**Hand-over note: plant-hire customer, refinery and quarry work**

The customer wants a self-propelled rough-terrain hydraulic crane with a slewing upper and a telescoping boom. One operator drives it to the job, sets it up and lifts. Today they wait for road cranes that bog down on their sites. We expect to sell 150 a year.

**Lifting**
- 12 t at 3 m radius, 6 t at 6 m and 1 t at 13 m, measured from the slewing centre, all round.
- Loads go from the ground to a hook height of 14 m.
- Their inspector works to ASME B30.5. Running rope needs a factor of 3.5, and sheaves 18 rope diameters at the pitch line. Rated loads may not pass 85 % of the tipping load.

**Getting there**
- Ready to travel: at most 10 m long with the boom forward, and 2.85 m wide.
- At most 23 t with fuel and oil, for a culvert on the haul road.
- All four tyres must stay on the ground with one wheel on a 180 mm kerb.
- It must take the spare wheels they stock: 14.00-24 tyres, ten M20 studs on a 335 mm circle.

**Setting up**
- It stands and slews right round in a lane 5.2 m wide between barriers.
- It must stand level, tyres clear, where the ground falls 250 mm across the set-up width.

**Surroundings:** mud, stone dust and rain, parked outdoors.

**Money:** they will pay about 240,000 euro. We need to build it for 160,000 or less.

**Our means:** those of any builder of mobile machinery. We have machining, welding, painting, sawing, sheet and plate work, tube bending, and assembly with a test yard. Outside we can call on foundries, forges, gear cutters, heat treaters, platers, plastics and rubber moulders, laminators, and the usual makers of engines, axles, hydraulics and electrics.

The designer's answer:

**What the hook and the lane ask**

1. *Load chart.* I rate the crane above the brief: 13.6 t at 3 m, 11.5 at 4, 9 at 5, 7 at 6, and 1.3 at 15. Between two radii the longer one counts.

2. *Corner load.* The hook's largest moment about the slewing centre is 11.5 t × 9.81 × 4 m = 451 kNm. With a 21 t machine centred on that axis, the worst support takes 318/4 + 451 × √((1/9.8)² + (1/8.26)²) ≈ 150 kN.

**Reach from a 10 m machine**

3. *Three boom sections.* 13 m radius needs 14.35 m of boom, as the foot pin sits 1.35 m behind the slewing centre. With two sections, about 2.4 m of the closed length is lost to overlap and tip. The closed boom would be 8.4 m and the machine 10.2 m long, which is too much. Three sections close to 6.92 m and open to 16.52 m, foot pin to load sheave.

4. *Ordinary plate.* The boxes are welded from S355, with 10 mm walls on the lower section and 8 mm on the others. The worst bending is 9 t at 5 m, with the boom at 67° and 15.7 m long: 34.5 kN square to the boom. At the lower mouth that gives 34.5 × 9.44 m = 326 kNm on the centre section. Over 2.1 × 10⁶ mm³ this is 155 MPa, before own weight and side load. High-strength steel would save mass, but it costs more and needs closer control of weld heat. The 23 t limit leaves room, so the cost target decides for S355.

5. *Rollers at the mouths and tails.* With 7 t at 6 m and the boom open, the lower mouth roller carries 29.7 × 11.82/1.575 ≈ 223 kN, before own weight. It is 42CrMo4, on a 60 mm pin with two 40 mm bushes: 46 MPa. It runs on 450 HB bars under the walls. Acetal shoes guide the tails. The play is 2.5 mm a side and 4 mm in height, for the scatter of welded boxes.

6. *Two extend cylinders.* A flow divider keeps them in step. Each rod end floats 7 mm all round in its tail plate, so the rollers bear before the rod does.

**Holding the boom up**

7. *One lift cylinder, 250 mm bore.* With the boom flat, the chart's worst case is 7 t at 6 m: 505 kNm on an arm of 0.766 m, or 659 kN. The boom's own weight brings it to an estimated 820 kN. Steep lifts come close to that. At 190 bar the cylinder gives 933 kN.

8. *Cheeks and bearing.* Two 25 mm S355 cheeks, 590 mm apart, carry the foot pin and the cylinder's trunnions. The slewing bearing is a stock one. Its tightest ring, 24 M16 screws, sees 4 × 451/(24 × 1.08) = 70 kN a screw before the upper's weight relieves it.

9. *Counterweight.* Two steel slabs, 160 × 540 × 2,000 mm, weigh 2.7 t. They pass 140 mm above the engine hood.

**Wide on the ground, narrow on the road**

10. *Outrigger beams side by side.* Beams in line would each get half of the 2.85 m width. Keeping 0.6 m inside the box leaves under 0.6 m of stroke and a spread of about 3.7 m. Side by side, each beam can be 2 m long. The stroke is 1,150 mm, the spread 4.13 m, and 605 mm stays in the box.

11. *Beam section.* 150 × 350 × 12 tube in S355. 150 kN × 1.24 m = 186 kNm gives about 200 MPa at the mouth.

12. *Two-stage jacks.* They have 580 mm of stroke. The pads ride 255 mm up, which leaves 325 mm for lifting and levelling.

13. *Rocking rear axle.* With both axles fixed, a kerb would lift a wheel. The rear one rocks 6° each way: 2,080 × sin 6° = 217 mm between its wheels. Two rams lock it for lifting.

**Rope**

14. *Six falls of 12.7 mm rope.* 13.6 t gives 22 kN a line, about 24 with block and friction. The rope breaks at 102 kN. The sheaves are 252 mm at the pitch line, 19.8 diameters.

**Making 150 a year**

- *Frame, turntable, boom, boxes:* plate cut to outline and MAG-welded in fixtures. This asks for stock thicknesses, lands for the fillets and torch access. Boom plates stay under 6 m and are butt-welded near the tails.
- *Bearing seats:* faced after welding, with 5.5 mm of stock. Foot, rod and trunnion bores are finished in line after welding.
- *Bodywork, cab, tanks:* S235 sheet, cut and folded, with an inside radius of 1.5 thicknesses. Only the tanks' back plates are 12 mm S355.
- *Joint pins and boom rollers:* turned 42CrMo4. The three large pin types are hardened, ground and chromed.
- *Sheaves:* seven a crane, over 1,000 a year, so cast in ductile iron and turned.
- *Shoes, glides, spacers:* cut from acetal plate or PA6 tube.
- *Bought:* engine, transmission, steering axles, wheels, cylinders, valves, pump, slewing bearing and drive, winch, rope, forged hook, glass, seat, load limiter, hoist limit switch.

**Assembly**

1. Weld the frame with its outrigger boxes.
2. Fit the slewing bearing. Lower engine and transmission behind it and push them 90 mm forward. Add axles, shafts, tanks and bodywork.
3. Slide in the beams, then fit pads and wheels.
4. Bolt on the turntable, swing drive and counterweight; fit the lift cylinder.
5. Nest the boom sections with cylinders and rollers, add tip and winch, and pin the boom on.
6. Fit the cab, controls and door.
7. Connect hoses, reeve the rope, grease, proof-load.

**Check against the brief**

- *12 t at 3 m, 6 t at 6 m, 1 t at 13 m:* the chart allows 13.6, 7 and 1.3 t, and the lift cylinder's sum covers them. The boom's strength isn't shown yet: own weight, side load, plate buckling and weld fatigue must be worked out before release.
- *85 % of tipping:* estimated at 75 % or less; to be tested.
- *Ground to 14 m:* the hook reaches 16.4 m. In six falls it travels only 10.3 m, so the target is missed as normally reeved. In four falls it travels about 15.4 m and meets it, but only by re-reeving. The customer must still be asked whether that suits a single operator; if not, rope and drum must grow. At 14 m the hook is at least 4.3 m out, where the chart allows 9 t: 22 kN a line, within the winch's 29.
- *Rope and sheaves:* met. The factor is 3.5 at the winch's full 29 kN.
- *Length and width:* met, about 8.8 m and 2.58 m over the steps.
- *Mass:* met, 19.9 t dry and about 21 t with full tanks.
- *180 mm kerb:* met, 217 mm.
- *Stock wheels:* met, 14.00-24 tyres and ten M20 studs on a 335 mm circle.
- *5.2 m lane:* met, 4.47 m over the pads and 4.56 m for the tail swing.
- *250 mm fall:* met, 325 − 250 leaves 75 mm to lift the tyres clear.
- *Mud, dust and rain:* to be tested.
- *Cost:* not costed, so the 160,000 euro isn't shown; parts and hours must be added up first. S355 plate, stock drives and cut-and-fold bodywork serve it.

*Tight margins.* The trunnion bushes run at 820 kN/(2 × 135 × 80) = 38 MPa, close to the 40 MPa of greased bronze, and that load is an estimate. At the cylinder's full 933 kN they would see 43 MPa, so they must be made longer or larger if the test yard measures more than 864 kN, which is 40 MPa. The foot bushes reach an estimated 56 of 65 MPa. The lamps' rubber rims are squeezed only 0.8 mm; if any shake loose on the test yard, the rims must be thicker. One sheave's rim runs 5 mm from the link that carries the hoist limit switch; the switch is on the link's far side, 5 + 20 = 25 mm from the sheave.

*To change before release.* The lines through the turntable's base plate, steering and brakes among them, pass a bare steel edge and need a grommet. The load limiter is read at a flat angle, and its display must face the seat. The model still lacks the grommet and still has the display at the flat angle.

design.py (build123d, millimetres) builds the pieces and their assembly, and ends with product, the parts list, where each made piece names the folder of its shop programs. Its other words: bodies: what moves as one, the first standing still; joins: how the copies of a body hold; joints: a tree, each at 0 in the pose drawn; stops: copies that meet at the end of a range; loops: pins that close a linkage; couples: gears, screws, belts and cables; followers: pushed along until they touch; rolls: how it runs on the floor; cables: drawn only; order: each copy with the way it comes from, and how far; show: about six seconds of the product at work; along: threaded on before the wire is fixed; carries: the load of its use; yearly: how many are made in a year; spec: the ratings, loads, sizes and flows of such a product. Part 1 of 5:

FILE: design.py
"""Rough-terrain hydraulic crane: two-axle carrier, slewing upper, three-section boom."""
import math

from build123d import *

UP, DOWN, AHEAD, BACK, LEFT, RIGHT = (0, 0, 1), (0, 0, -1), (1, 0, 0), (-1, 0, 0), (0, 1, 0), (0, -1, 0)
SIDES = (-1, 1)  # right, left
BEND = 1.5  # inside radius of a fold, in thicknesses
PIN_PLAY, PIN_HEAD, PIN_GAP, PIN_END, SMALL_PIN, BIG_PIN = 0.05, 8, 0.5, 12, 30, 80
WELD_PLAY, BIG_PLAY = 2.5, 0.2  # on a pin's length, for the scatter of a welded width; on a big pin, which passes four lugs bored in line
HEX = {6: (10, 4, 5.2), 8: (13, 5.3, 6.8), 10: (16, 6.4, 8.4), 12: (18, 7.5, 10.8), 16: (24, 10, 14.8), 20: (30, 12.5, 18), 24: (36, 15, 21.5)}  # flats, head, nut
LOCK_NUT = {10: 11.4, 16: 19.6, 24: 28.7}  # heights, with the nylon ring
PITCH = {6: 1, 8: 1.25, 10: 1.5, 12: 1.75, 16: 2, 20: 2.5, 24: 3}
FREE = {6: 6.6, 8: 9, 10: 11, 12: 13.5, 16: 17.5, 20: 22, 24: 26}  # clearance holes
CLIP = {20: (19, 1.2, 1.3), 30: (28.6, 1.5, 1.6), 60: (57, 2, 2.15)}  # DIN 471: groove, ring, slot
CLIP_RING = {20: (2.6, 4, 4, 3.6, 2), 30: (3.5, 5, 4, 4.2, 2), 60: (5.8, 7.4, 5, 6.3, 2.5)}  # back, lug, lug width, gap, eye
WASHER = {8: (24, 8.4, 2), 12: (37, 13, 3)}  # ISO 7093
BUSH_BORE, BUSH_OD, BUSH_L = 60, 65, 40  # ISO 3547 wrapped bushes: sold oversize, drawn as pressed in
FOOT_BUSH, TRUNNION_BUSH = (85, BIG_PIN, 80), (140, 135, 80)  # outside, inside, length; their seats are bored and honed in line after welding
NIPPLE_D, NIPPLE_PITCH, NIPPLE_DEEP, NIPPLE_AF, NIPPLE_BODY, NIPPLE_Z, NIPPLE_HEAD, NIPPLE_TAP = 8, 1, 5.5, 9, 12.5, 8, 6.5, 10  # DIN 71412 C, one for each of these bushes
SMALL_EYE, EYE = (d + 0.5 for d in (SMALL_PIN, BUSH_BORE))  # holes in plate, for pins that stand still
PIN_COLLAR, PIN_BOLT_Z, PIN_LEAD = (110, BIG_PIN, 45), 25, 8  # a bolt through a welded collar keeps a big pin from turning and sliding
BOLT_WALL, BOLT_COLLAR, BOLT_STEM = 8, 6, 14  # weld-on locking bolts
WING_SCREW_D, WING_SCREW_L, WING_SCREW_E, WING_SCREW_H, WING_SCREW_M, WING_SCREW_D2, WING_SCREW_D3, WING_SCREW_G = 6, 12, 33, 17, 8, 13, 11, 3.3  # DIN 316

# Frame
NOSE, TAIL, HALF, DECK, MID = 2650, -3000, 1220, 1490, 65
WHEELBASE, TYRE_R, TYRE_W = 2830, 660, 360
AXLES = (MID + WHEELBASE / 2, MID - WHEELBASE / 2)
RAIL_Y, RAIL_T, RAIL_LOW, BELLY = 490, 25, 920, 520
RAIL_IN, RAIL_OUT = RAIL_Y - RAIL_T / 2, RAIL_Y + RAIL_T / 2
FLOOR_T, CROSS_X, SEAT_HALF, SEAT_T = 12, 540, 620, 45
FACING = 5.5
FLOOR = RAIL_LOW + FLOOR_T
BUMPER_T, BUMPER_LOW, BUMPER_RETURN = 10, 950, 100
HEAD_LAMP, SIGNAL_LAMP = (900, 1240, 180), (615, 1215, 140)  # y, z, hole
TOW_EYE = [(0, 955), (60, 900, 40), (140, 930, 50), (120, 1020, 40), (0, 1050)]
TOW_GUSSET = [(-BUMPER_T, FLOOR), (-BUMPER_T, 1100), (-60, 1100), (-300, FLOOR + 30), (-300, FLOOR)]
AIR_OUTLET = (-2490, -2060, -300, 300)  # under the engine
PAD_Z, AXLE_PAD_T, AXLE_SEAT_T, AXLE_SEAT = 145, 75, 25, (310, 200)
AXLE_BOLTS = [(x, y) for x in (-115, 115) for y in (-60, 60)]
ROCK, AXLE_JOURNAL, SUPPORT_X, SUPPORT_T, SUPPORT_TOP, SUPPORT_FOOT, SUPPORT_BOLT, PIVOT_BEAM_T = 6, 140, 235, 50, 115, 40, 160, 50  # the rear axle rocks about its pinion
ROCK_STOP = math.ceil(TYRE_R + PAD_Z / math.cos(math.radians(ROCK)) + RAIL_OUT * math.tan(math.radians(ROCK)))
LOCKOUT_Y, LOCKOUT_LOW, LOCKOUT_RAM, LOCKOUT_TRAVEL, LOCKOUT_BOLTS = 560, 885, 70, 65, [(x, z) for x in (-80, 80) for z in (975, 1075)]
HOSE_HOLE, HOSE_Z, GROMMET, CAB_GROMMET, CHEEK_HOSE, CAB_HOSE = 130, 1060, 60, 230, (0, 2170), (0, 2080)
RUBBER_LIP, RUBBER_SQUEEZE = 2.5, 0.8  # grommets, lamps and caps snap into their holes

# Bodywork
FENDER_T, SKIRT_LOW, SKIRT_SLANT, ARCH_R, ARCH_Z, FENDER_BOLT_Z = 4, 1135, 185, 730, 695, 1400
TANK_T, TANK_TOP, TANK_FOOT, TANK_LOW, APRON, APRON_LOW, TANK_OUT, LIP = 5, 915, 610, 945, 405, 820, 1200, 80
TANK = [(10 - TANK_TOP, DECK - TANK_T), (-TANK_FOOT, TANK_LOW), (TANK_FOOT, TANK_LOW), (TANK_TOP - 10, DECK - TANK_T)]
TANK_SHELL = [(22 - TANK_TOP, DECK - 7.5), (5 - TANK_FOOT, TANK_LOW + 8), (TANK_FOOT - 5, TANK_LOW + 8), (TANK_TOP - 22, DECK - 7.5)]
FENDER_BOLTS = {1: (1100, 1750, 2400), -1: (-970, -1850, -2750)}
TANK_BOLTS = [(MID + s * x, z) for s in SIDES for x, z in ((865, 1250), (500, 880))]
FENDER_RIB_T, FENDER_RIB_XS = 10, (1190, 1850, 2490, -900, -1790, -2380, -2840)
FENDER_RIB = [(RAIL_OUT, 1220), (1190, 1440), (1190, DECK - FENDER_T), (RAIL_OUT + 20, DECK - FENDER_T), (RAIL_OUT + 20, 1340, 10), (RAIL_OUT, 1340)]
TANK_BACK_T, BAFFLE_TOP, FILLER, FILLER_D = 12, 1300, (-720, 1080), 80
TANK_IN, TANK_FLOOR = RAIL_OUT + TANK_BACK_T, TANK_SHELL[1][1]
PORT_X, PORT, PORT_PITCH, PORT_HOLE = 250, (62, 48, 50), 2, 100  # M48 x 2 sockets: outside, thread, length
DRAIN_AT, DRAIN, DRAIN_PITCH, PLUG_L, PLUG_KEY, PLUG_SOCKET = (-100, 1050), (45, 24, 20), 1.5, 12, 12, 7  # socket for a DIN 906 plug M24 x 1.5
CLEAN_Y, CLEAN_HOLE, CLEAN_D, CLEAN_PCD, CLEAN_BOLTS, GASKET_T, GASKET_SET = 990, 270, 350, 315, 8, 3, 2.5  # clean-out over the baffle; its gasket, free and squeezed
STEP, STEP_X, STEP_ZS, STIRRUP_SPAN, STIRRUP_DROP = (20, 330, 140), 480, (1010, 1340), 400, 340  # bar, span, depth; under the doorway
DECK_HALF, DECK_T = 515, 4
DECK_BOLTS = {1: (700, 1630, 2560), -1: (-700, -1580)}
HATCH_XS, HATCH, HATCH_LAP, HAND_SLOT = (1150, 1900), (540, 520), 45, (110, 32)  # over filter, valves and battery
HOOD_T, HOOD_HALF, HOOD_TOP, HOOD_FRONT, HOOD_RAKE, HOOD_BOLTS = 3, 380, 1845, -1660, 100, (-1720, -2330, -2930)
LOUVRE_X, LOUVRE_Z, LOUVRES, LOUVRE_PITCH, LOUVRE_W, LOUVRE_H, GRILLE_H = -2330, 1680, 16, 40, 20, 220, 420
PANEL_AT, PANEL, PANEL_LAP, HOOD_HANDLE_Z = (-2360, 1660), (920, 230), (45, 20), 1818  # service panel on the left
SILENCER_Y, SILENCER_Z, SILENCER_R, SILENCER_X, SILENCER_FEET = -750, 1680, 155, (-2620, -1975), (-2500, -2250)
EXHAUST_D, EXHAUST_T, EXHAUST_X, EXHAUST_Z, EXHAUST_BEND, EXHAUST_ENDS = 76, 3, -1830, 1630, 130, (-2110, -290)

# Drive line: bought units
KINGPIN_Y, TYRE_Y, HUB_FACE, RIM_T, STUD_PCD, STUDS = 920, 120, 180, 12, 335, 10
STEER_ARM, STEER_X, STEER_REACH, STEER_TRAVEL = (230, 55), 155, 680, 100  # at full lock the inner wheel turns 30.5 degrees, the outer 24.5
STEER_HOSES = [(AXLES[0] + STEER_X, -330), (AXLES[1] - STEER_X, -330)]
DROP_BOX, AXLE_NOSE = (-750, -580), 265  # 275 are left for the rear shaft's two joints and slip
POWER_SHIFT = 90  # engine and transmission are lowered behind the ring seat, then pushed forward so far
CARDAN_D, CARDAN_PCD, CARDAN_T, COMPANION_T, COMPANION_OUT = 146, 120.65, 12, 18, 30  # SAE 1500 flanges
PUMP_PILOT, PUMP_SPLINE, PUMP_TEETH = 127, 31.75, 14  # SAE C two-bolt mount
CRANK_Z, BELL_X, BELL_D, PUMP_AT, PUMP_BOLT, FOOT_T = 1180, -1790, 451, (-1600, 300, 1350), 90.5, 20
ENGINE_BOLTS = [(x, s * 380) for x in (-2550, -2000) for s in SIDES]
GEARBOX_BOLTS = [(x, s * 260) for x in (-1250, -900) for s in SIDES]
RADIATOR_AT, BATTERY_AT, ACCUMULATOR_AT, BANK_AT, FILTER_AT, UNIT_FEET = (-2830, 0), (2000, 0), (1700, 0), (1300, 0), (1000, 0), 250
FAN_X, FAN_Z, FAN_D, CORE_X, RADIATOR_FEET = -2750, 1400, 520, -2882, 400

# Outriggers
BOXES = (2385, -2515)
RAIL_HOSES = (*BOXES, AXLES[1] - 200)  # to the outriggers and the lockout rams
BOX_LOW, BOX_T, BOX_FLOOR_T, BOX_TOP, DIVIDER_T, BOX_END = 385, 15, 25, 772, 8, 1072
BOX_BOTTOM_HALF, BOX_TOP_HALF = 790, 825
YOKE_Y, YOKE_T, YOKE_H, YOKE_HOSE_Z = 805, 25, 130, 850  # takes the beam's upward push at the mouth
BEAM_W, BEAM_H, BEAM_T, BEAM_NOSE, BEAM_TAIL, BEAM_STROKE = 150, 350, 12, 1075, 930, 1150
SLOT, WEAR_BAR = BEAM_W + 10, (100, 6)  # room for the tolerance of the tube and the pull of the welds
BOX_IN, SLOT_X, BEAM_Z = SLOT + DIVIDER_T / 2, (SLOT + DIVIDER_T) / 2, BOX_LOW + BOX_FLOOR_T + WEAR_BAR[1] + 0.5 + BEAM_H / 2
BOX_EAR = [(BOX_END, BOX_LOW), (BOX_END, 775), (820, RAIL_LOW), (440, RAIL_LOW), (370, 835)]
COVER_T, COVER_LOW = 8, 295
ANCHOR_Y, PORT_BLOCK, PORT_XS, ANCHOR_BOLT = 1030, (140, 60, 70), (-54, -18, 18, 54), 45  # the beam cylinder's rod ends in a block with four ports
BEAM_PIN, BEAM_PIN_Y, BEAM_PIN_HOLE = (25, 50, 32), 700, 36  # diameter, shank, lift; holds a beam in or out
JACK_Y, JACK_STROKE, PAD, PAD_T, PAD_LOW = 915, 290, 340, 25, 255  # the stroke of each of two stages
BALL_D, BALL_Z, BALL_EYE, SOCKET_H, SOCKET_RELIEF, PAD_TILT = 70, 42, 32, 65, 36, 8  # the pad's ball seat
# Flanged cylinders: bore, tube, rod, stroke, gland, piston, flange, screw pitch, screw
FLANGE_T, CAP_T = 25, 20
BEAM_CYL = (50, 62, 30, BEAM_STROKE, 60, 50, (80, 150), 110, 12)
JACK_CYL, JACK_INNER = (110, 124, 100, JACK_STROKE, 60, 40, (140, 240), 190, 12), (85, BALL_D)  # the second stage: bore, rod
JACK_HOLE, SOCKET_BORE = JACK_CYL[1] + 1, BALL_D + 0.2

# Turntable
MODULE, RING_TEETH, PINION_TEETH, RING_BORE, RING_BOLT_R, RACE_R, RING_BOLTS = 12, 95, 14, 450, 480, 510, 22
RING_LOW, RING_H, RING_STEP, RING_PAD_T, BASE_T, BASE_R, BASE_NOSE, NOSE_LOW = DECK + SEAT_T - FACING, 58, 10, 25 - FACING, 25, 800, 700, 1545
GEAR_BOLT_R, GEAR_BOLTS = 540, 24
BASE_LOW = RING_LOW + RING_H + RING_STEP + RING_PAD_T
BASE = BASE_LOW + BASE_T
REDUCER_Y, REDUCER_PILOT, REDUCER_BOLTS = -MODULE * (RING_TEETH + PINION_TEETH) / 2, 200, [(s * 90, t * 90) for s in SIDES for t in SIDES]
SPOOL_R, MANIFOLD_TOP, DRIVE_PIN, DRIVE_PIN_Y = 40, BASE_LOW - 10, (25, 45), 110  # a pin in a fork turns the manifold's case
GUARD, SPANNER_HOLE = (10, 80, 300), 44  # thickness, height, degrees; over the gear's screws
SWING_LOCK_AT, SWING_LOCK, LOCK_SLEEVE = (340, 570), (40, 150, 40), (65, 41, 75)  # a pin through the cab's floor into the frame
CHEEK_IN, CHEEK_T, DOUBLER_T, WEB_T = 295, 25, 20, 12
FOOT, TRUNNION, TRUNNION_BOLT = (-1350, 3100), (-300, 1750), 25
TRUNNION_SEAT, TRUNNION_PLAY = 170, 0.1  # the pins are fast in the cylinder and turn in bosses that the cheeks hold near their middles
TRUNNION_OUT = CHEEK_IN + CHEEK_T + 20  # a ring screw stands just outside
TRUNNION_IN = TRUNNION_OUT - TRUNNION_BUSH[2]
TRUNNION_GREASE_Y, TRUNNION_GREASE_Z, GREASE_D = 45, -TRUNNION_BUSH[2] / 2, 5  # from the pin's end to the middle of its bush, on the unloaded top
TRUNNION_BOSS = (TRUNNION_BUSH, 170, 190, TRUNNION_IN - CHEEK_IN - CHEEK_T, TRUNNION_OUT - CHEEK_IN - CHEEK_T)  # bush, spigot, collar, ends
WEIGHT_TOP, SLAB_T, WEIGHT_X, WEIGHT_L, WEIGHT_W, SHELF_T = 2305, 160, -1620, 540, 2000, 30
WEIGHT_BOLTS, EYE_BOLTS, WEIGHT_TAP = [(x, s * 380) for x in (-1450, -1700) for s in SIDES], [(WEIGHT_X, s * 700) for s in SIDES], 65
SHELF = WEIGHT_TOP + SHELF_T
FRONT_WEB = [(720, NOSE_LOW), (785, 1680), (-125, 2487)]
BACK_WEB = [(-1030, WEIGHT_TOP), (-1030, 1995), (-780, BASE + 15)]
CHEEK = [(-770, BASE), (BASE_NOSE, BASE), (BASE_NOSE, NOSE_LOW), *FRONT_WEB[:2], (-890, 3165, 60), (-1500, 3205, 50), (-1490, 3050, 200), (-1390, 2820, 300),
         (-1400, 2570, 300), (-1510, SHELF), (-1030, SHELF), BACK_WEB[1]]
CHEEK_DOUBLER = [(-1500, 3205, 50), (-1490, 3050, 200), (-1390, 2820, 300), (-1400, 2570, 300), (-1500, SHELF + 20), (-920, SHELF + 20), (-1220, 3186)]

# Cab
CAB_T, CAB_RIGHT, CAB_LEFT, CAB_BACK, CAB_FLOOR_T, ROOF, ROOF_LIP, GLASS_T, GLASS_LAP = 3, 400, 1200, -350, 5, 3060, 105, 5, 20
CAB_Y, CAB_FLOOR = (CAB_RIGHT + CAB_LEFT) / 2, BASE + CAB_FLOOR_T
CAB_FRONT = [(1065, CAB_FLOOR), (1250, 1975), (972, 3050)]
CAB_SIDE = [(CAB_BACK, CAB_FLOOR), *CAB_FRONT, (CAB_BACK, CAB_FRONT[2][1])]
SIDE_WINDOW = [(115, 2915), (115, 2425), (1025, 2255), (875, 2905)]
WINDSCREEN, WINDOW_R = (630, 720, 615), 50  # width, height, middle above the crease
BACK_WINDOW, BACK_WINDOW_Z, SKYLIGHT, SKYLIGHT_X = (560, 520), 2640, (700, 560), 500
DOOR_X, DOOR_W, DOOR_LOW, DOOR_H, DOOR_DEPTH, DOOR_TRAVEL, DOOR_WINDOW, DOOR_LIP = 520, 720, 1660, 1350, 33, 560, (560, 560, 250), 35
TRACK, TRACK_T, STOP_Y, HANDLE, HANDLE_X, HANDLE_ZS, HANDLE_TAP = 40, 4, 26, (12, 160, 45), 320, (-220, 20), 15
GLIDE, GLIDE_PITCH, DOOR_GAP, GRAB_D, GRAB_DEPTH, GRAB_X = (50, 24, 10), 26, 2, 25, 90, 400
LATCH_X, LATCH_Z, LATCH_D, LATCH_LIFT, LATCH_PITCH = 280, -420, 12, 14, 160  # its bolt drops into the track with the door shut or open
CAB_BOLTS = [(x, y) for x in (-280, 1020) for y in (560, 1130)]
CHAIR_AT, COLUMN_AT, VALVE_AT, PEDALS_AT, LIMITER_AT, CAB_FEET = (60, 850), (900, 850), (620, 540), (1000, 850), (1040, 2200), 90
PEDAL_Y, PEDAL_W = 165, 80  # one for each foot, either side of the steering column

# Boom: u along it from the foot pin, w square to it
LUFF, LUFF_RANGE, ROD_PIN, TELE_STROKES = 15, (0, 67), (875, -470), (4500, 5100)
LOWER, CENTRE, UPPER = (220, 10, 360, -170), (189, 8, 330, -140), (161, 8, 300, -45)  # half width, wall, top, bottom
TRACK_PLATE_T, TOP_PLAY, SIDE_PLAY = 20, 4, 2.5  # the top plates that the tail rollers run under, and room for the scatter of the welded boxes
TRACK_BAR, TRACK_BAR_OUT, TRACK_BAR_ENDS = (5400, 40, 12), 6, (6370, 6520)  # hard bars under the walls, for the mouth rollers
TAILS, TAIL_T, SHOE_T, SHOE_BOLTS = (100, 200, 290), 40, 25, [(s * 110, -85) for s in SIDES]
TELE_L, TELE_Y, TELE_W, TELE_STUD, TELE_HOLE, TELE_PASS, SPANNER_PASS = 5250, 75, 70, (24, 82), 124, 136, 100
TELE_NECK, TELE_WASHER, TELE_FLOAT = (30, TAIL_T + 2), (60, 25, 8), TOP_PLAY + 3  # a rod's greased end floats all round, so that rollers and shoes bear first; DIN 6340 washer
TELE_EYE = TELE_NECK[0] + 2 * TELE_FLOAT
TELE_CYLS = [(100, 120, 80, stroke, TELE_L - stroke, 100, (130, 210), 165, 16) for stroke in TELE_STROKES]  # a stop tube makes the barrels equally long
TELE_PITCH = TELE_CYLS[0][7]
TELE_END, BARREL_SHOE_BOLTS = TELE_L + TELE_CYLS[0][5] - FLANGE_T + CAP_T + 15, [(s * 30, 0) for s in SIDES]  # a shoe carries each barrel's far end
ROLLER_R, ROLLER_FLANGE, ROLLER_LIP, COLLAR_T, HEEL_T, WEDGE_T = 65, 10, 9, 15, 25, 10
ROLLER_SHIM, ROLLER_GAP = (75, BUSH_BORE, 2), 2.5  # DIN 988, picked to suit the welded width; from wall to roller
LOWER_ROLLER, CENTRE_ROLLER = ((u, inner[3] - TRACK_BAR[2] - ROLLER_R) for u, inner in ((6275, CENTRE), (6470, UPPER)))
CENTRE_WHEEL, UPPER_WHEEL = ((u, outer[2] - TRACK_PLATE_T - ROLLER_R - TOP_PLAY) for u, outer in ((200, LOWER), (395, CENTRE)))
EAR_LOW = 205
LOWER_MOUTH = [(6165, -185), (6280, -310, 50), (6390, -230, 50), (6270, 40), (6000, LOWER[2])]
CENTRE_MOUTH = [(6385, CENTRE[3]), (6430, -200, 40), (6545, -190, 40), (6555, -60, 40), (6190, CENTRE[2])]
BRACKET = [(6660, -150, 60), (6750, -50, 60), (6320, 425, 20), (6215, UPPER[2])]
HEEL_END, LEDGE = -420, -45
SPLICES, SILL_END, PLATE_L = (480, 600, 800), 720, 5995
LOWER_SIDE = [(HEEL_END, LOWER[2]), (HEEL_END, -190), (1300, -295), (3000, -295), *LOWER_MOUTH]
CENTRE_SIDE = [(135, CENTRE[2]), (135, EAR_LOW), (TAILS[1] + TAIL_T, EAR_LOW), (TAILS[1] + TAIL_T, CENTRE[3]), *CENTRE_MOUTH]
UPPER_SIDE = [(TAILS[2] + TAIL_T, UPPER[2]), (TAILS[2] + TAIL_T, UPPER[3]), (6558, UPPER[3]), *BRACKET]
HEEL = [(-800, LEDGE), (-620, -390, 60), (-340, -510, 100), (740, -580), (1700, -465), (1345, -255), (440, 345, 30), (330, 255), (HEEL_END, 255), (HEEL_END, LEDGE)]
WEDGE = [(1345, -255), (1700, -465), (3000, -295), (2960, -262)]
HOOD_U, HOOD_W, BOOM_COVER_BOLTS = (HEEL_END, 325), (262, 368), [(-150, 305), (20, 305)]
ROPE_ROLLER, ROPE_ROLLER_D, ROPE_ROLLER_L = (-345, 312), 140, 260  # lifts the rope over the cover when the drum is nearly empty
GUIDE_BOLTS, GUIDE_T = [(380, 200), (590, 200)], 18
FOOT_BOSS = (FOOT_BUSH, 130, 160, -HEEL_T - LOWER[1], CHEEK_IN - LOWER[0] - HEEL_T - 1)
FOOT_GREASE_Z = 22  # through the boss's collar and the bush, on their unloaded top
REEL_AT, REEL_R, REEL_BOLT, REEL_PAD_T, REEL_FOOT_T = (2200, 110), 160, 195, 15, 12  # on the left
TIP = [(6265, 290), (6590, -80), (6640, -145), (6850, -335, 60), (7045, -345, 30), (6580, 545, 30), (6530, 590, 20), (6330, 420)]
TIP_DOUBLER = [(6715, 20), (6755, -90), (6700, -180), (6855, -320, 40), (7005, -325, 20), (6795, 10)]
TIP_T, TIP_DOUBLER_T, TIP_HALF, TIP_WEB = 20, 10, UPPER[0] - UPPER[1] - 0.5, (6720, 37, -50, 376)  # web: u, w, angle, length; its end keeps the rope in the sheaves
TIP_PINS, IDLER, LOAD_SHEAVE, GUARD_PIN, JIB_HOLE = [(6330, 300), (6645, -45)], (6510, 350), (6920, -230), (6528, 508), (6765, -180)
SHEAVE_R, SHEAVE_PITCH_R, SHEAVE_GAP, ROPE = 140, 126, 1, 12.7
SHEAVE_W, SHEAVE_HUB_R, GROOVE, GROOVE_ANGLE, GROOVE_LIP = 32, 50, 14, 40, 1.5
SHEAVE_YS = [k * (BUSH_L + SHEAVE_GAP) for k in (-1, 0, 1)]
TIP_SHEAVE_YS, SPACER = [y - 27 for y in SHEAVE_YS], (80, BUSH_BORE + 0.4)

LINK_Y, LINK_T, LINK_L, SOCKET_L, SWITCH_T, SWITCH_BOLTS = 45, 20, 200, 170, 40, [(0, -80), (0, -130)]  # the rope's dead end and the hoist limit switch
TRIP, TRIP_H, CHAIN_Y, LEVER_Z = (-44, -600), 120, 35, -110  # a weight round the dead end's fall, which the rising block lifts
EYE_BOLT_D, EYE_BOLT_L, EYE_BOLT_COLLAR, EYE_BOLT_E, EYE_BOLT_OUTER, EYE_BOLT_INNER, EYE_BOLT_TAP = 8, 13, 20, 6, 36, 20, 18  # DIN 580, in the weight's top
SHACKLE_D, SHACKLE_W, SHACKLE_L = 6, 12, 24  # bar and pin, inside width, inside length; from that eye to the switch's chain
SHACKLE_Z, SHACKLE_CROWN = (EYE_BOLT_OUTER + EYE_BOLT_INNER - SHACKLE_D) / 2, SHACKLE_L + SHACKLE_D
TIP_IN = TIP_HALF - TIP_T - 0.5
WINCH, WINCH_R, WINCH_SEAT_T, WINCH_BOLTS, DRUM_HALF, DRUM_R, COIL_R = (-685, 200), 200, 20, [(u, s * 170) for u in (-765, -605) for s in SIDES], 130, 115, 178
DROP, BLOCK_T, BLOCK_IN, BLOCK_R, CROSSHEAD, CROSSHEAD_D, HOOK_SHANK = 1200, 15, 62, 165, -275, 110, 60  # hook block and rope
FALLS, HOOK_TRAVEL = 2 * len(SHEAVE_YS), 10300  # with the boom up and out, until three turns are left on the drum; reeved in two to four falls it reaches the ground
CROSSHEAD_FLAT, CROSSHEAD_PIN = 27, (BUSH_BORE, BLOCK_IN - 0.5, BLOCK_IN + BLOCK_T + 3)  # journal, half body, half length
HOOK_BEARING, BEARING_WASHER_T, HOOK_NUT = (95, HOOK_SHANK, 26), 7.5, (90, 48)  # thrust roller bearing 81212: outside, bore, height; flats, height
NUT_Z = CROSSHEAD_FLAT + HOOK_BEARING[2]
LOCK_D, LOCK_WALL, LOCK_L, LOCK_CHAMFER, LOCK_SLOT, LOCK_Z = 12, 2.5, 90, 2.2, 1.44, NUT_Z + HOOK_NUT[1] / 2  # ISO 8752 spring pin through nut and shank, as driven in
BLOCK_TIES = [(s * 85, -134) for s in SIDES]  # their tubes keep the rope in the sheaves


def polar(r, degrees):
    return r * math.cos(math.radians(degrees)), r * math.sin(math.radians(degrees))


def at(point, axis):
    """A place whose z runs along the axis."""
    return Plane(point, z_dir=axis).location


def boom_at(angle):
    return Pos(FOOT[0], 0, FOOT[1]) * Rot(0, -angle, 0)


def on_boom(u, y, w, angle=LUFF):
    return (boom_at(angle) * Pos(u, y, w)).position


def lift_line(angle):
    """From the lift cylinder's trunnion to its rod pin."""
    return on_boom(ROD_PIN[0], 0, ROD_PIN[1], angle) - Vector(TRUNNION[0], 0, TRUNNION[1])


def outline(corners):
    """A polygon; a third number rounds that corner."""
    with BuildSketch(mode=Mode.PRIVATE) as face:
        Polygon(*[c[:2] for c in corners], align=None)
        for x, y, r in (c for c in corners if len(c) == 3):
            fillet(face.vertices().sort_by_distance((x, y, 0))[0], r)
    return face.sketch


def rect(x0, x1, y0, y1, *radius):
    return [(x0, y0, *radius), (x1, y0, *radius), (x1, y1, *radius), (x0, y1, *radius)]


def holes(d, spots):
    return [(*spot, d) for spot in spots]


def plate(corners, t, bores=(), windows=(), plane=Plane.XZ):
    """A flat piece, centred on its plane. bores: (x, y, diameter)."""
    with BuildPart() as flat:
        with BuildSketch(plane):
            add(outline(corners))
            for window in windows:
                add(outline(window), mode=Mode.SUBTRACT)
            for x, y, d in bores:
                with Locations((x, y)):
                    Circle(d / 2, mode=Mode.SUBTRACT)
        extrude(amount=t / 2, both=True)
    return flat.part


def folded(corners, t, width, plane):
    """A folded sheet, centred on its plane; the corners run anticlockwise along its outside."""
    with BuildPart() as sheet:
        with BuildSketch(plane):
            with BuildLine():
                FilletPolyline(*corners, radius=(BEND + 1) * t)
                offset(amount=t, side=Side.LEFT)
            make_face()
        extrude(amount=width / 2, both=True)
    return sheet.part


def turned(profile):
    """A round piece about z, from (radius, z) corners."""
    with BuildPart() as body:
        with BuildSketch(Plane.XZ):
            add(outline(profile))
        revolve()
    return body.part


def rod(d, start, end, mode=Mode.ADD):
    """Adds a cylinder between two points to the piece being built."""
    span = Vector(end) - Vector(start)
    add(Solid.make_cylinder(d / 2, span.length, Plane(start, z_dir=span)), mode=mode)


def bore(d, start, end):
    rod(d, start, end, Mode.SUBTRACT)


def block(x0, x1, y0, y1, z0, z1, mode=Mode.ADD):
    add(Solid.make_box(x1 - x0, y1 - y0, z1 - z0, Plane((x0, y0, z0))), mode=mode)


def feet(spots, z=0):
    """A bought unit's foot bars, for M12 screws in pairs across it."""
    for x, y in spots:
        block(x - 30, x + 30, min(0, y - 25), max(0, y + 25), z, z + FOOT_T)
        bore(FREE[12], (x, y, z), (x, y, z + FOOT_T))


def pair(spot, half):
    return [(spot[0], spot[1] + s * half) for s in SIDES]


def around(centre, width, height, *radius):
    return rect(centre[0] - width / 2, centre[0] + width / 2, centre[1] - height / 2, centre[1] + height / 2, *radius)


def louvres(plane, centre, height, depth):
    """Cuts a row of slots, too narrow for a hand, into the piece being built."""
    with BuildPart(mode=Mode.PRIVATE) as slots:
        with BuildSketch(plane), Locations(centre), GridLocations(LOUVRE_PITCH, 0, LOUVRES, 1):
            SlotOverall(height, LOUVRE_W, rotation=90)
        extrude(amount=depth)
    add(slots.part, mode=Mode.SUBTRACT)


RING_SPOTS = [polar(RING_BOLT_R, 360 * k / RING_BOLTS) for k in range(RING_BOLTS)]
GEAR_SPOTS = [polar(GEAR_BOLT_R, 360 * k / GEAR_BOLTS) for k in range(GEAR_BOLTS)]
STUD_SPOTS = [polar(STUD_PCD / 2, 360 * k / STUDS) for k in range(STUDS)]
CARDAN_SPOTS = [polar(CARDAN_PCD / 2, 45 + 90 * k) for k in range(4)]
CLEAN_SPOTS = [polar(CLEAN_PCD / 2, 360 * (k + 0.5) / CLEAN_BOLTS) for k in range(CLEAN_BOLTS)]
HATCH_SPOTS, PANEL_SPOTS = pair((0, 0), (HATCH[1] + HATCH_LAP) / 2), [(s * (PANEL[0] + PANEL_LAP[0]) / 2, 0) for s in SIDES]
FLOOR_BOLTS = [*ENGINE_BOLTS, *GEARBOX_BOLTS, *pair(RADIATOR_AT, RADIATOR_FEET), *[spot for unit in (BATTERY_AT, ACCUMULATOR_AT, BANK_AT, FILTER_AT, (0, 0)) for spot in pair(unit, UNIT_FEET)]]
FITTING_BOLTS = [spot for unit in (PEDALS_AT, CHAIR_AT, COLUMN_AT, VALVE_AT) for spot in pair(unit, CAB_FEET)]
TOP_BOLTS = (*DECK_BOLTS[1], *DECK_BOLTS[-1], *HOOD_BOLTS)


# ---- Standard parts, pins and rings
def make_screw(d, length):
    with BuildPart() as screw:
        with BuildSketch():
            RegularPolygon(HEX[d][0] / 2, 6, major_radius=False)
        extrude(amount=HEX[d][1])
        rod(d, (0, 0, 0), (0, 0, -length))
    return screw.part


def make_wing_screw():
    lobe = 0.165 * WING_SCREW_E
    with BuildPart() as screw:
        with Locations((0, 0, WING_SCREW_M / 2)):
            Cone(WING_SCREW_D2 / 2, WING_SCREW_D3 / 2, WING_SCREW_M)
        for s in SIDES:
            with BuildSketch(Plane.XZ):
                with Locations((s * (WING_SCREW_E / 2 - lobe), WING_SCREW_H - lobe)):
                    Circle(lobe)
                with Locations((s * WING_SCREW_D3 / 4, 0.55 * WING_SCREW_M)):
                    Rectangle(WING_SCREW_D3 / 4, 0.7 * WING_SCREW_M)
                make_hull()
            extrude(amount=WING_SCREW_G / 2, both=True)
        rod(WING_SCREW_D, (0, 0, 0), (0, 0, -WING_SCREW_L))
    return screw.part


def make_locking_bolt(d, shank, lift):
    """Its case stands on z = 0. The spring, and the notch that holds it up, are inside"""
    r, collar, handle = d / 2, BOLT_WALL + BOLT_COLLAR, lift + 60
    with BuildPart() as bolt:
        add(turned([(0, -shank), (r - 4, -shank), (r, 8 - shank), (r, BOLT_WALL), (r + 6, BOLT_WALL), (r + 6, collar), (BOLT_STEM / 2, collar), (BOLT_STEM / 2, handle), (0, handle)]))
        rod(18, (0, -45, handle), (0, 45, handle))
    return bolt.part


def make_bolt_case(d, _, lift):
    r, stem, roof = d / 2 + 0.1, BOLT_STEM / 2 + 0.1, BOLT_WALL + BOLT_COLLAR + lift
    return turned([(r, 0), (r + 12, 0), (r + 12, roof + BOLT_WALL, 3), (stem, roof + BOLT_WALL), (stem, roof), (r + 7, roof), (r + 7, BOLT_WALL), (r, BOLT_WALL)])


def make_grease_nipple():
    """Its head points to +x."""
    r = NIPPLE_HEAD / 2
    with BuildPart() as nipple:
        with BuildSketch():
            RegularPolygon(NIPPLE_AF / 2, 6, major_radius=False, rotation=30)
        extrude(amount=NIPPLE_BODY)
        rod(NIPPLE_D, (0, 0, 0), (0, 0, -NIPPLE_DEEP))
        add(at((NIPPLE_AF / 2, 0, NIPPLE_Z), AHEAD) * turned([(0, -2), (2.45, -2), (2.45, 2.8), (r, 3.8), (r, 4.9), (1.6, 7.5), (0, 7.5)]))
        bore(2.5, (0, 0, -NIPPLE_DEEP), (0, 0, NIPPLE_Z))
    return nipple.part


def nipple_hole(mouth, way, depth):
    """Cuts a nipple's thread, and the way on at its core size, into the piece being built."""
    for d, run in ((NIPPLE_D, NIPPLE_TAP), (NIPPLE_D - NIPPLE_PITCH, depth)):
        bore(d, mouth, Vector(mouth) + Vector(way) * run)


def make_nut(d, flats=None, height=None):
    with BuildPart() as nut:
        with BuildSketch():
            RegularPolygon((flats or HEX[d][0]) / 2, 6, major_radius=False)
            Circle(d / 2, mode=Mode.SUBTRACT)
        extrude(amount=height or HEX[d][2])
    return nut.part


def make_lock_nut(d):
    with BuildPart() as nut:
        add(make_nut(d))
        add(turned(rect(d / 2, 0.47 * HEX[d][0], HEX[d][2], LOCK_NUT[d])))
    return nut.part


def make_circlip(d):
    inner, (back, lug, wide, gap, eye) = CLIP[d][0] / 2, CLIP_RING[d]
    x = (gap + wide) / 2
    with BuildPart() as ring:
        with BuildSketch() as flat:
            with Locations((0, 0.2 * back)):
                Circle(inner + 0.8 * back)
            with Locations((-x, -0.6 * inner), (x, -0.6 * inner)):
                Rectangle(wide, inner + lug, align=(Align.CENTER, Align.MAX))
            Circle(inner + lug, mode=Mode.INTERSECT)
            Circle(inner, mode=Mode.SUBTRACT)
            Rectangle(gap, inner + 2 * lug, align=(Align.CENTER, Align.MAX), mode=Mode.SUBTRACT)
            fillet(flat.vertices(), 0.15 * back)
            with Locations(*[(s * x, -math.sqrt((inner + lug - eye) ** 2 - x**2)) for s in SIDES]):
                Circle(eye / 2, mode=Mode.SUBTRACT)
        extrude(amount=CLIP[d][1])
    return ring.part


def make_ring(outside, inside, length):
    return turned(rect(inside / 2, outside / 2, 0, length))


def make_boss(bush, spigot, collar, inner, outer):
    """Its spigot passes through the plates, and its collar is welded on at z = 0."""
    return turned([(bush[0] / 2, inner), (spigot / 2, inner), (spigot / 2, 0), (collar / 2, 0), (collar / 2, outer), (bush[0] / 2, outer)])


def snap_neck(hole, t):
    """The outline of a rubber neck in a plate t thick, from its lip up to the plate's face at z = 0."""
    r = hole / 2
    return [(r - 2, -t - 8), (r + RUBBER_LIP, -t), (r + RUBBER_SQUEEZE, -t), (r + RUBBER_SQUEEZE, 0)]


def make_grommet(hole, t):
    inside, rim = hole / 2 - 6, hole / 2 + 6
    return turned([(inside, -t - 8), *snap_neck(hole, t), (rim, 0), (rim, 4), (inside, 4)])


def make_bow(d, span, depth):
    """A bar bent to a U: handle, grab rail or step."""
    with BuildPart() as bow:
        with BuildLine(Plane.YZ):
            FilletPolyline((0, -span / 2), (depth, -span / 2), (depth, span / 2), (0, span / 2), radius=BEND * d)
        with BuildSketch(Plane((0, 0, -span / 2), z_dir=LEFT)):
            Circle(d / 2)
        sweep()
    return bow.part


def make_pin(d, grip, gap):
    """Headed, with a DIN 471 groove; the head bears at z = 0."""
    r, (groove, _, slot) = (d - PIN_PLAY) / 2, CLIP[d]
    neck, end = -grip - gap, -grip - PIN_END
    return turned([(0, PIN_HEAD), (d / 2 + 4, PIN_HEAD), (d / 2 + 5, PIN_HEAD - 1), (d / 2 + 5, 0), (r, 0), (r, neck), (groove / 2, neck),
                   (groove / 2, neck - slot), (r, neck - slot), (r, end + 1), (r - 1, end), (0, end)])


def cross_hole():
    bore(FREE[16], (-PIN_COLLAR[0], 0, PIN_BOLT_Z), (PIN_COLLAR[0], 0, PIN_BOLT_Z))


def make_hinge_pin(grip):
    """Hardened and ground. z = 0 is the face that its collar stands on."""
    r, tip, top = (BIG_PIN - BIG_PLAY) / 2, -grip - PIN_END, PIN_COLLAR[2]
    with BuildPart() as pin:
        add(turned([(0, top), (r - 1, top), (r, top - 1), (r, tip + PIN_LEAD), (r - 2, tip), (0, tip)]))
        cross_hole()
    return pin.part


def make_pin_collar():
    with BuildPart() as collar:
        add(make_ring(*PIN_COLLAR))
        cross_hole()
    return collar.part


HINGE_PINS = {"Foot pin": 2 * (CHEEK_IN + CHEEK_T + DOUBLER_T), "Rod pin": 2 * (LOWER[0] + HEEL_T)}  # grip
PINS = {  # diameter, grip
    "Lower roller pin": (BUSH_BORE, 2 * (LOWER[0] + COLLAR_T)), "Centre roller pin": (BUSH_BORE, 2 * (CENTRE[0] + COLLAR_T)),
    "Centre tail pin": (BUSH_BORE, 2 * CENTRE[0]), "Upper tail pin": (BUSH_BORE, 2 * UPPER[0]), "Tip pin": (BUSH_BORE, 2 * (UPPER[0] + COLLAR_T)),
    "Idler pin": (BUSH_BORE, 2 * TIP_HALF), "Sheave pin": (BUSH_BORE, 2 * (TIP_HALF + TIP_DOUBLER_T)), "Guard pin": (SMALL_PIN, 2 * TIP_HALF),
    "Rope roller pin": (SMALL_PIN, 2 * (LOWER[0] + CAB_T)), "Block pin": (BUSH_BORE, 2 * (BLOCK_IN + BLOCK_T)), "Pad pin": (20, 100), "Socket pin": (SMALL_PIN, 50)}
PIN_GAPS = {name: PIN_GAP + WELD_PLAY * (name not in ("Block pin", "Pad pin", "Socket pin")) for name in PINS}  # before the circlip
RINGS = {  # outside, inside, length
    "Trip weight": (2 * CHAIN_Y + 20, 50, TRIP_H), "Block tube": (30, 18, 2 * BLOCK_IN), "Link spacer": (*SPACER, TIP_IN - LINK_Y - LINK_T / 2 - 0.5),
    "Rope roller": (ROPE_ROLLER_D, SMALL_EYE, ROPE_ROLLER_L), "Roller spacer": (45, SMALL_EYE, LOWER[0] - LOWER[1] - ROPE_ROLLER_L / 2 - 1),
    "Short spacer": (*SPACER, TIP_IN + TIP_SHEAVE_YS[0] - BUSH_L / 2 - 0.5), "Long spacer": (*SPACER, TIP_IN - TIP_SHEAVE_YS[0] - BUSH_L / 2 - 0.5)}
ROLLERS = {  # half length, flanged
    "Lower roller": (LOWER[0] - LOWER[1] - ROLLER_GAP, True), "Centre roller": (CENTRE[0] - CENTRE[1] - ROLLER_GAP, True),
    "Centre tail roller": (CENTRE[0] - CENTRE[1] - ROLLER_GAP, False), "Upper tail roller": (UPPER[0] - UPPER[1] - ROLLER_GAP, False)}


def make_roller(half, flanged):
    """Hollow bar with a bush seat in each end; the flanges guide the section sideways by its track bars."""
    seat, rim = half - BUSH_L, ROLLER_R + ROLLER_FLANGE
    end = [(BUSH_BORE / 2 + 1, seat), (BUSH_OD / 2, seat), (BUSH_OD / 2, half)]
    end += [(rim - 1, half), (rim, half - 1), (rim, half - ROLLER_LIP), (ROLLER_R, half - ROLLER_LIP)] if flanged else [(ROLLER_R - 1, half), (ROLLER_R, half - 1)]
    return turned(end + [(r, -z) for r, z in reversed(end)])


def make_sheave():
    flare = math.radians(GROOVE_ANGLE / 2)
    apex = SHEAVE_PITCH_R - GROOVE / 2 / math.sin(flare)
    side = [(BUSH_OD / 2, BUSH_L / 2), (SHEAVE_HUB_R, BUSH_L / 2), (SHEAVE_HUB_R, SHEAVE_W / 2), (SHEAVE_R, SHEAVE_W / 2), (SHEAVE_R, (SHEAVE_R - apex) * math.tan(flare), GROOVE_LIP)]
    return turned([*side, (apex, 0, GROOVE / 2), *[(r, -z, *lip) for r, z, *lip in reversed(side)]])


# ---- Frame
def make_rail():
    seat = TYRE_R + PAD_Z + AXLE_SEAT_T
    tab = lambda x: [(x - BOX_IN, RAIL_LOW), (x - BOX_IN, BOX_TOP + BOX_T), (x + BOX_IN, BOX_TOP + BOX_T), (x + BOX_IN, RAIL_LOW)]
    under = [(TAIL + BUMPER_T, RAIL_LOW), *tab(BOXES[1]), (-1900, RAIL_LOW, 200), (AXLES[1] - 180, ROCK_STOP), (AXLES[1] + 180, ROCK_STOP), (-750, BELLY, 200), (880, BELLY, 200),
             (AXLES[0] - 180, seat), (AXLES[0] + 180, seat), (2000, RAIL_LOW, 200), *tab(BOXES[0]), (NOSE - BUMPER_T, RAIL_LOW)]
    tapped = [*TANK_BOLTS, *[(x, FENDER_BOLT_Z) for xs in FENDER_BOLTS.values() for x in xs]]
    bores = [*holes(16, tapped), *[(AXLES[1] + x, z, 20) for x, z in LOCKOUT_BOLTS], *[(MID + s * PORT_X, HOSE_Z, PORT_HOLE) for s in SIDES], *[(x, HOSE_Z, GROMMET) for x in RAIL_HOSES]]
    with BuildPart() as rail:
        add(plate([*under, (NOSE - BUMPER_T, DECK), (TAIL + BUMPER_T, DECK)], RAIL_T, bores))
        for x in TOP_BOLTS:
            bore(10, (x, 0, DECK), (x, 0, DECK - 25))
    return rail.part


def make_frame_floor():
    return plate(rect(TAIL + BUMPER_T, NOSE - BUMPER_T, -RAIL_IN, RAIL_IN), FLOOR_T, [*holes(12, FLOOR_BOLTS), *holes(GROMMET, STEER_HOSES)],
                 [rect(DROP_BOX[0] - 45 - POWER_SHIFT, DROP_BOX[1] + 10, -190, 190, 20), rect(*AIR_OUTLET, 60)], Plane.XY)


def make_cross_plate():
    return plate(rect(-RAIL_IN, RAIL_IN, FLOOR, DECK), RAIL_T, windows=[rect(-380, 380, 1020, 1200, 80)], plane=Plane.YZ)


def make_ring_seat(t=SEAT_T - FACING):
    return plate(around((0, 0), 2 * SEAT_HALF, 2 * SEAT_HALF, 250), t, [(0, 0, 2 * RING_BORE), *holes(16, GEAR_SPOTS), (*SWING_LOCK_AT, SWING_LOCK[0] + 4)], plane=Plane.XY.offset(t / 2))

def make_pivot_beam():
    low = TYRE_R + SUPPORT_TOP
    half = [(SUPPORT_BOLT + 60, low), (RAIL_IN, 870), (RAIL_IN, RAIL_LOW)]
    with BuildPart() as beam:
        add(plate([*half, *[(-y, z) for y, z in reversed(half)]], PIVOT_BEAM_T, plane=Plane.YZ))
        for x, y in pair((0, 0), SUPPORT_BOLT):
            bore(24, (x, y, low), (x, y, low + 50))
    return beam.part


def make_axle_seat():
    return plate(rect(-AXLE_SEAT[0] / 2, AXLE_SEAT[0] / 2, -AXLE_SEAT[1] / 2, AXLE_SEAT[1] / 2, 15), AXLE_SEAT_T, holes(20, AXLE_BOLTS), plane=Plane.XY)


def make_bumper(end):
    with BuildPart() as bumper:
        add(folded([(-BUMPER_RETURN, -HALF), (0, -HALF), (0, HALF), (-BUMPER_RETURN, HALF)], BUMPER_T, DECK - BUMPER_LOW, Plane.XY.offset((DECK + BUMPER_LOW) / 2)))
        for y, z, d in (HEAD_LAMP, SIGNAL_LAMP):
            for s in SIDES:
                bore(d, (0, s * y, z), (-BUMPER_T, s * y, z))
        if end < 0:  # before the radiator
            louvres(Plane.YZ.offset(-BUMPER_T), (0, (DECK + BUMPER_LOW) / 2), GRILLE_H, BUMPER_T)
    return bumper.part


def make_tow_eye():
    return plate(TOW_EYE, 25, [(75, 965, 50)])


def make_tow_gusset():
    return plate(TOW_GUSSET, 25)


def make_lamp(d):
    """A sealed lamp, drawn in one with its rubber grommet"""
    return turned([(0, -70), (d / 4, -70), (d / 2 - 2, -25), *snap_neck(d, BUMPER_T), (d / 2 + 10, 0), (d / 2 + 10, 8, 4), (d / 2 - 8, 8), (d / 4, 18, d / 2), (0, 18)])


# ---- Bodywork
def make_fender(end, side):
    """end: 1 front, -1 rear."""
    axle, inner, outer = AXLES[end < 0], MID + end * (TANK_TOP + 2), (NOSE if end > 0 else TAIL) - end * (BUMPER_RETURN + 2)
    hem = DECK - 20
    with BuildPart() as fender:
        add(folded([(HALF, hem), (HALF, DECK), (RAIL_OUT, DECK), (RAIL_OUT, FENDER_BOLT_Z - 50)], FENDER_T, abs(outer - inner), Plane.YZ.offset((outer + inner) / 2)))
        add(plate([(inner, hem), (inner - end * SKIRT_SLANT, SKIRT_LOW), (outer, SKIRT_LOW), (outer, hem)], FENDER_T, [(axle, ARCH_Z, 2 * ARCH_R)], plane=Plane.XZ.offset(FENDER_T / 2 - HALF)))
        for x in FENDER_BOLTS[end]:
            bore(FREE[16], (x, RAIL_OUT, FENDER_BOLT_Z), (x, RAIL_OUT + FENDER_T, FENDER_BOLT_Z))
        for x in SILENCER_FEET if end < 0 and side < 0 else ():
            bore(FREE[12], (x, -SILENCER_Y, DECK), (x, -SILENCER_Y, DECK - FENDER_T))
    return fender.part if side > 0 else fender.part.mirror(Plane.XZ)


def make_fender_rib():
    return plate(FENDER_RIB, FENDER_RIB_T, plane=Plane.YZ)


def make_tank_back():
    return plate(rect(-TANK_TOP, TANK_TOP, APRON_LOW, DECK - TANK_T), TANK_BACK_T, [*[(x - MID, z, FREE[16]) for x, z in TANK_BOLTS], *holes(PORT[1], [(s * PORT_X, HOSE_Z) for s in SIDES])])


def make_tank_shell():
    with BuildPart() as shell:
        add(folded(TANK_SHELL, TANK_T, TANK_OUT - TANK_IN, Plane.XZ.offset(-(TANK_OUT + TANK_IN) / 2)))
        bore(DRAIN[1], (*DRAIN_AT, TANK_FLOOR), (*DRAIN_AT, TANK_FLOOR + TANK_T))
    return shell.part


def make_tank_baffle():
    """Between suction and return; its corners are cut off, so that both sides drain."""
    low, corner = TANK_FLOOR + TANK_T, 50
    return plate([(TANK_IN, BAFFLE_TOP), (TANK_IN, low + corner), (TANK_IN + corner, low), (TANK_OUT - corner, low), (TANK_OUT, low + corner), (TANK_OUT, BAFFLE_TOP)], TANK_T, plane=Plane.YZ)


def make_drain_plug():
    with BuildPart() as plug:
        rod(DRAIN[1], (0, 0, 0), (0, 0, -PLUG_L))
        with BuildSketch():
            RegularPolygon(PLUG_KEY / 2, 6, major_radius=False)
        extrude(amount=-PLUG_SOCKET, mode=Mode.SUBTRACT)
    return plug.part


def make_clean_out(t, hole=0):
    """The cover, or with a hole its gasket."""
    with BuildPart() as disc:
        with BuildSketch():
            Circle(CLEAN_D / 2)
            with Locations(*CLEAN_SPOTS):
                Circle(FREE[8] / 2, mode=Mode.SUBTRACT)
            if hole:
                Circle(hole / 2, mode=Mode.SUBTRACT)
        extrude(amount=t)
    return disc.part


def make_stirrup():
    d, _, depth = STEP
    half = [(-STIRRUP_SPAN / 2, 0, 0), (-STIRRUP_SPAN / 2, depth, 0), (-STIRRUP_SPAN / 2, depth, -STIRRUP_DROP)]
    with BuildPart() as stirrup:
        with BuildLine():
            FilletPolyline(*half, *[(-x, y, z) for x, y, z in reversed(half)], radius=BEND * d)
        with BuildSketch(Plane(half[0], z_dir=LEFT)):
            Circle(d / 2)
        sweep()
    return stirrup.part


def make_tank_face():
    return plate([*TANK[:2], (-APRON, TANK_LOW), (-APRON, APRON_LOW, 10), (APRON, APRON_LOW, 10), (APRON, TANK_LOW), *TANK[2:]], TANK_T)


def make_tank_lid():
    hem = DECK - 20
    with BuildPart() as lid:
        add(folded([(HALF, hem), (HALF, DECK), (RAIL_OUT, DECK)], TANK_T, 2 * TANK_TOP, Plane.YZ))
        add(plate([(-TANK_TOP, hem), (36 - TANK_TOP, DECK - LIP), (TANK_TOP - 36, DECK - LIP), (TANK_TOP, hem)], TANK_T, plane=Plane.XZ.offset(TANK_T / 2 - HALF)))
        for x, y, d in [(*FILLER, FILLER_D), (0, CLEAN_Y, CLEAN_HOLE), *[(x, y + CLEAN_Y, 8) for x, y in CLEAN_SPOTS]]:
            bore(d, (x, y, DECK), (x, y, DECK - TANK_T))
    return lid.part


def make_filler_cap():
    return turned([(0, -TANK_T - 8), *snap_neck(FILLER_D, TANK_T), (FILLER_D / 2 + 12, 0), (FILLER_D / 2 + 12, 16, 6), (0, 16)])


def make_deck(end):
    x0, x1, hatches = (SEAT_HALF + 10, NOSE, HATCH_XS) if end > 0 else (HOOD_FRONT + 5, -SEAT_HALF - 10, ())
    bores = [*[(x, s * RAIL_Y, FREE[10]) for x in DECK_BOLTS[end] for s in SIDES], *[(x, y, WING_SCREW_D) for x in hatches for _, y in HATCH_SPOTS]]
    return plate(rect(x0, x1, -DECK_HALF, DECK_HALF, 5), DECK_T, bores, [around((x, 0), *HATCH, 30) for x in hatches], Plane.XY)


def make_deck_hatch():
    return plate(around((0, 0), *[size + 2 * HATCH_LAP for size in HATCH], 20), DECK_T, holes(FREE[6], HATCH_SPOTS), [around((0, 0), *HAND_SLOT, 15)], Plane.XY.offset(DECK_T / 2))


HOOD = [(HOOD_FRONT, DECK + 15), (HOOD_FRONT - HOOD_RAKE, HOOD_TOP), (TAIL + 15, HOOD_TOP), (TAIL + 15, DECK + 15)]


def make_hood():
    with BuildPart() as hood:
        add(folded(HOOD, HOOD_T, 2 * (HOOD_HALF - HOOD_T), Plane.XZ))
        louvres(Plane.YZ.offset(HOOD[3][0]), (0, LOUVRE_Z), LOUVRE_H, HOOD_T)
    return hood.part


def make_hood_side(side):
    """The right one is slotted, so that the hood lifts off over the exhaust pipe; the left one has the service opening."""
    x0, x1, y, gap = HOOD[3][0], HOOD[0][0], HOOD_HALF - HOOD_T, EXHAUST_D / 2 + 12
    with BuildPart() as panel:
        add(folded([(y, DECK + 15), (y, DECK), (DECK_HALF, DECK)], HOOD_T, x1 - x0, Plane.YZ.offset((x0 + x1) / 2)))
        add(plate([HOOD[0], (*HOOD[1], 8), (*HOOD[2], 8), HOOD[3]], HOOD_T, plane=Plane.XZ.offset(-y - HOOD_T / 2)))
        if side < 0:
            louvres(Plane.XZ.offset(-HOOD_HALF), (LOUVRE_X, LOUVRE_Z), LOUVRE_H, HOOD_T)
            block(EXHAUST_X - gap, EXHAUST_X + gap, y, DECK_HALF, DECK, EXHAUST_Z, Mode.SUBTRACT)
            bore(2 * gap, (EXHAUST_X, y, EXHAUST_Z), (EXHAUST_X, HOOD_HALF, EXHAUST_Z))
        else:
            add(plate(around(PANEL_AT, *PANEL, 20), 2 * HOOD_T, plane=Plane.XZ.offset(-HOOD_HALF)), mode=Mode.SUBTRACT)
            for x, _ in PANEL_SPOTS:
                bore(WING_SCREW_D, (PANEL_AT[0] + x, y, PANEL_AT[1]), (PANEL_AT[0] + x, HOOD_HALF, PANEL_AT[1]))
        for x in HOOD_BOLTS:
            bore(FREE[10], (x, RAIL_Y, DECK), (x, RAIL_Y, DECK + HOOD_T))
    return panel.part if side > 0 else panel.part.mirror(Plane.XZ)


def make_hood_panel():
    with BuildPart() as panel:
        add(plate(around((0, 0), *[size + 2 * lap for size, lap in zip(PANEL, PANEL_LAP)], 10), HOOD_T, holes(FREE[6], PANEL_SPOTS), plane=Plane.XY.offset(HOOD_T / 2)))
        louvres(Plane.XY, (0, 0), PANEL[1] - 40, HOOD_T)
    return panel.part


def make_exhaust_pipe():
    """Its paint is heat-proof, and its clamp on the engine's outlet is left out"""
    with BuildPart() as pipe:
        with BuildLine():
            FilletPolyline((EXHAUST_ENDS[0], SILENCER_Y), (EXHAUST_X, SILENCER_Y), (EXHAUST_X, EXHAUST_ENDS[1]), radius=EXHAUST_BEND)
        with BuildSketch(Plane((EXHAUST_ENDS[0], SILENCER_Y, 0), z_dir=AHEAD)):
            Circle(EXHAUST_D / 2)
            Circle(EXHAUST_D / 2 - EXHAUST_T, mode=Mode.SUBTRACT)
        sweep()
    return pipe.part


def make_silencer():
    with BuildPart() as can:
        rod(2 * SILENCER_R, (SILENCER_X[0], 0, SILENCER_Z), (SILENCER_X[1], 0, SILENCER_Z))
        fillet(can.edges().filter_by(GeomType.CIRCLE), 50)
        for x in SILENCER_FEET:
            block(x - 30, x + 30, -80, 80, DECK, SILENCER_Z - 100)
            bore(12, (x, 0, DECK), (x, 0, DECK + 25))
        bore(EXHAUST_D + 0.2, (EXHAUST_ENDS[0], 0, EXHAUST_Z), (SILENCER_X[1], 0, EXHAUST_Z))
        bore(EXHAUST_D, (SILENCER_X[0], 0, SILENCER_Z), (SILENCER_X[0] + 150, 0, SILENCER_Z))
    return can.part


# ---- Drive line
def make_engine():
    with BuildPart() as engine:
        block(-2620, -1900, -210, 210, FLOOR + 10, 1600)
        block(-2600, -1920, -130, 130, 1590, 1760)
        fillet(engine.edges().filter_by(Axis.X), 30)
        rod(BELL_D, (-1900, 0, CRANK_Z), (BELL_X, 0, CRANK_Z))  # SAE 3 flywheel housing, without its ring of screws
        rod(90, (-2620, 0, FAN_Z), (FAN_X, 0, FAN_Z))
        rod(FAN_D, (FAN_X + 30, 0, FAN_Z), (FAN_X, 0, FAN_Z))
        block(-2550, EXHAUST_X + 55, -340, -120, EXHAUST_Z - 55, EXHAUST_Z + 55)
        bore(EXHAUST_D + 0.2, (EXHAUST_X, -340, EXHAUST_Z), (EXHAUST_X, EXHAUST_ENDS[1], EXHAUST_Z))
        feet(ENGINE_BOLTS, FLOOR)
    return engine.part


def companion(x, way):
    """Adds a tapped drive flange, outside a housing's face at x, to the shaft being built."""
    back, face = x + way * (COMPANION_OUT - COMPANION_T), x + way * COMPANION_OUT
    rod(60, (x - way * 60, 0, 0), (back, 0, 0))
    rod(CARDAN_D, (back, 0, 0), (face, 0, 0))
    for y, z in CARDAN_SPOTS:
        bore(12, (back, y, z), (face, y, z))
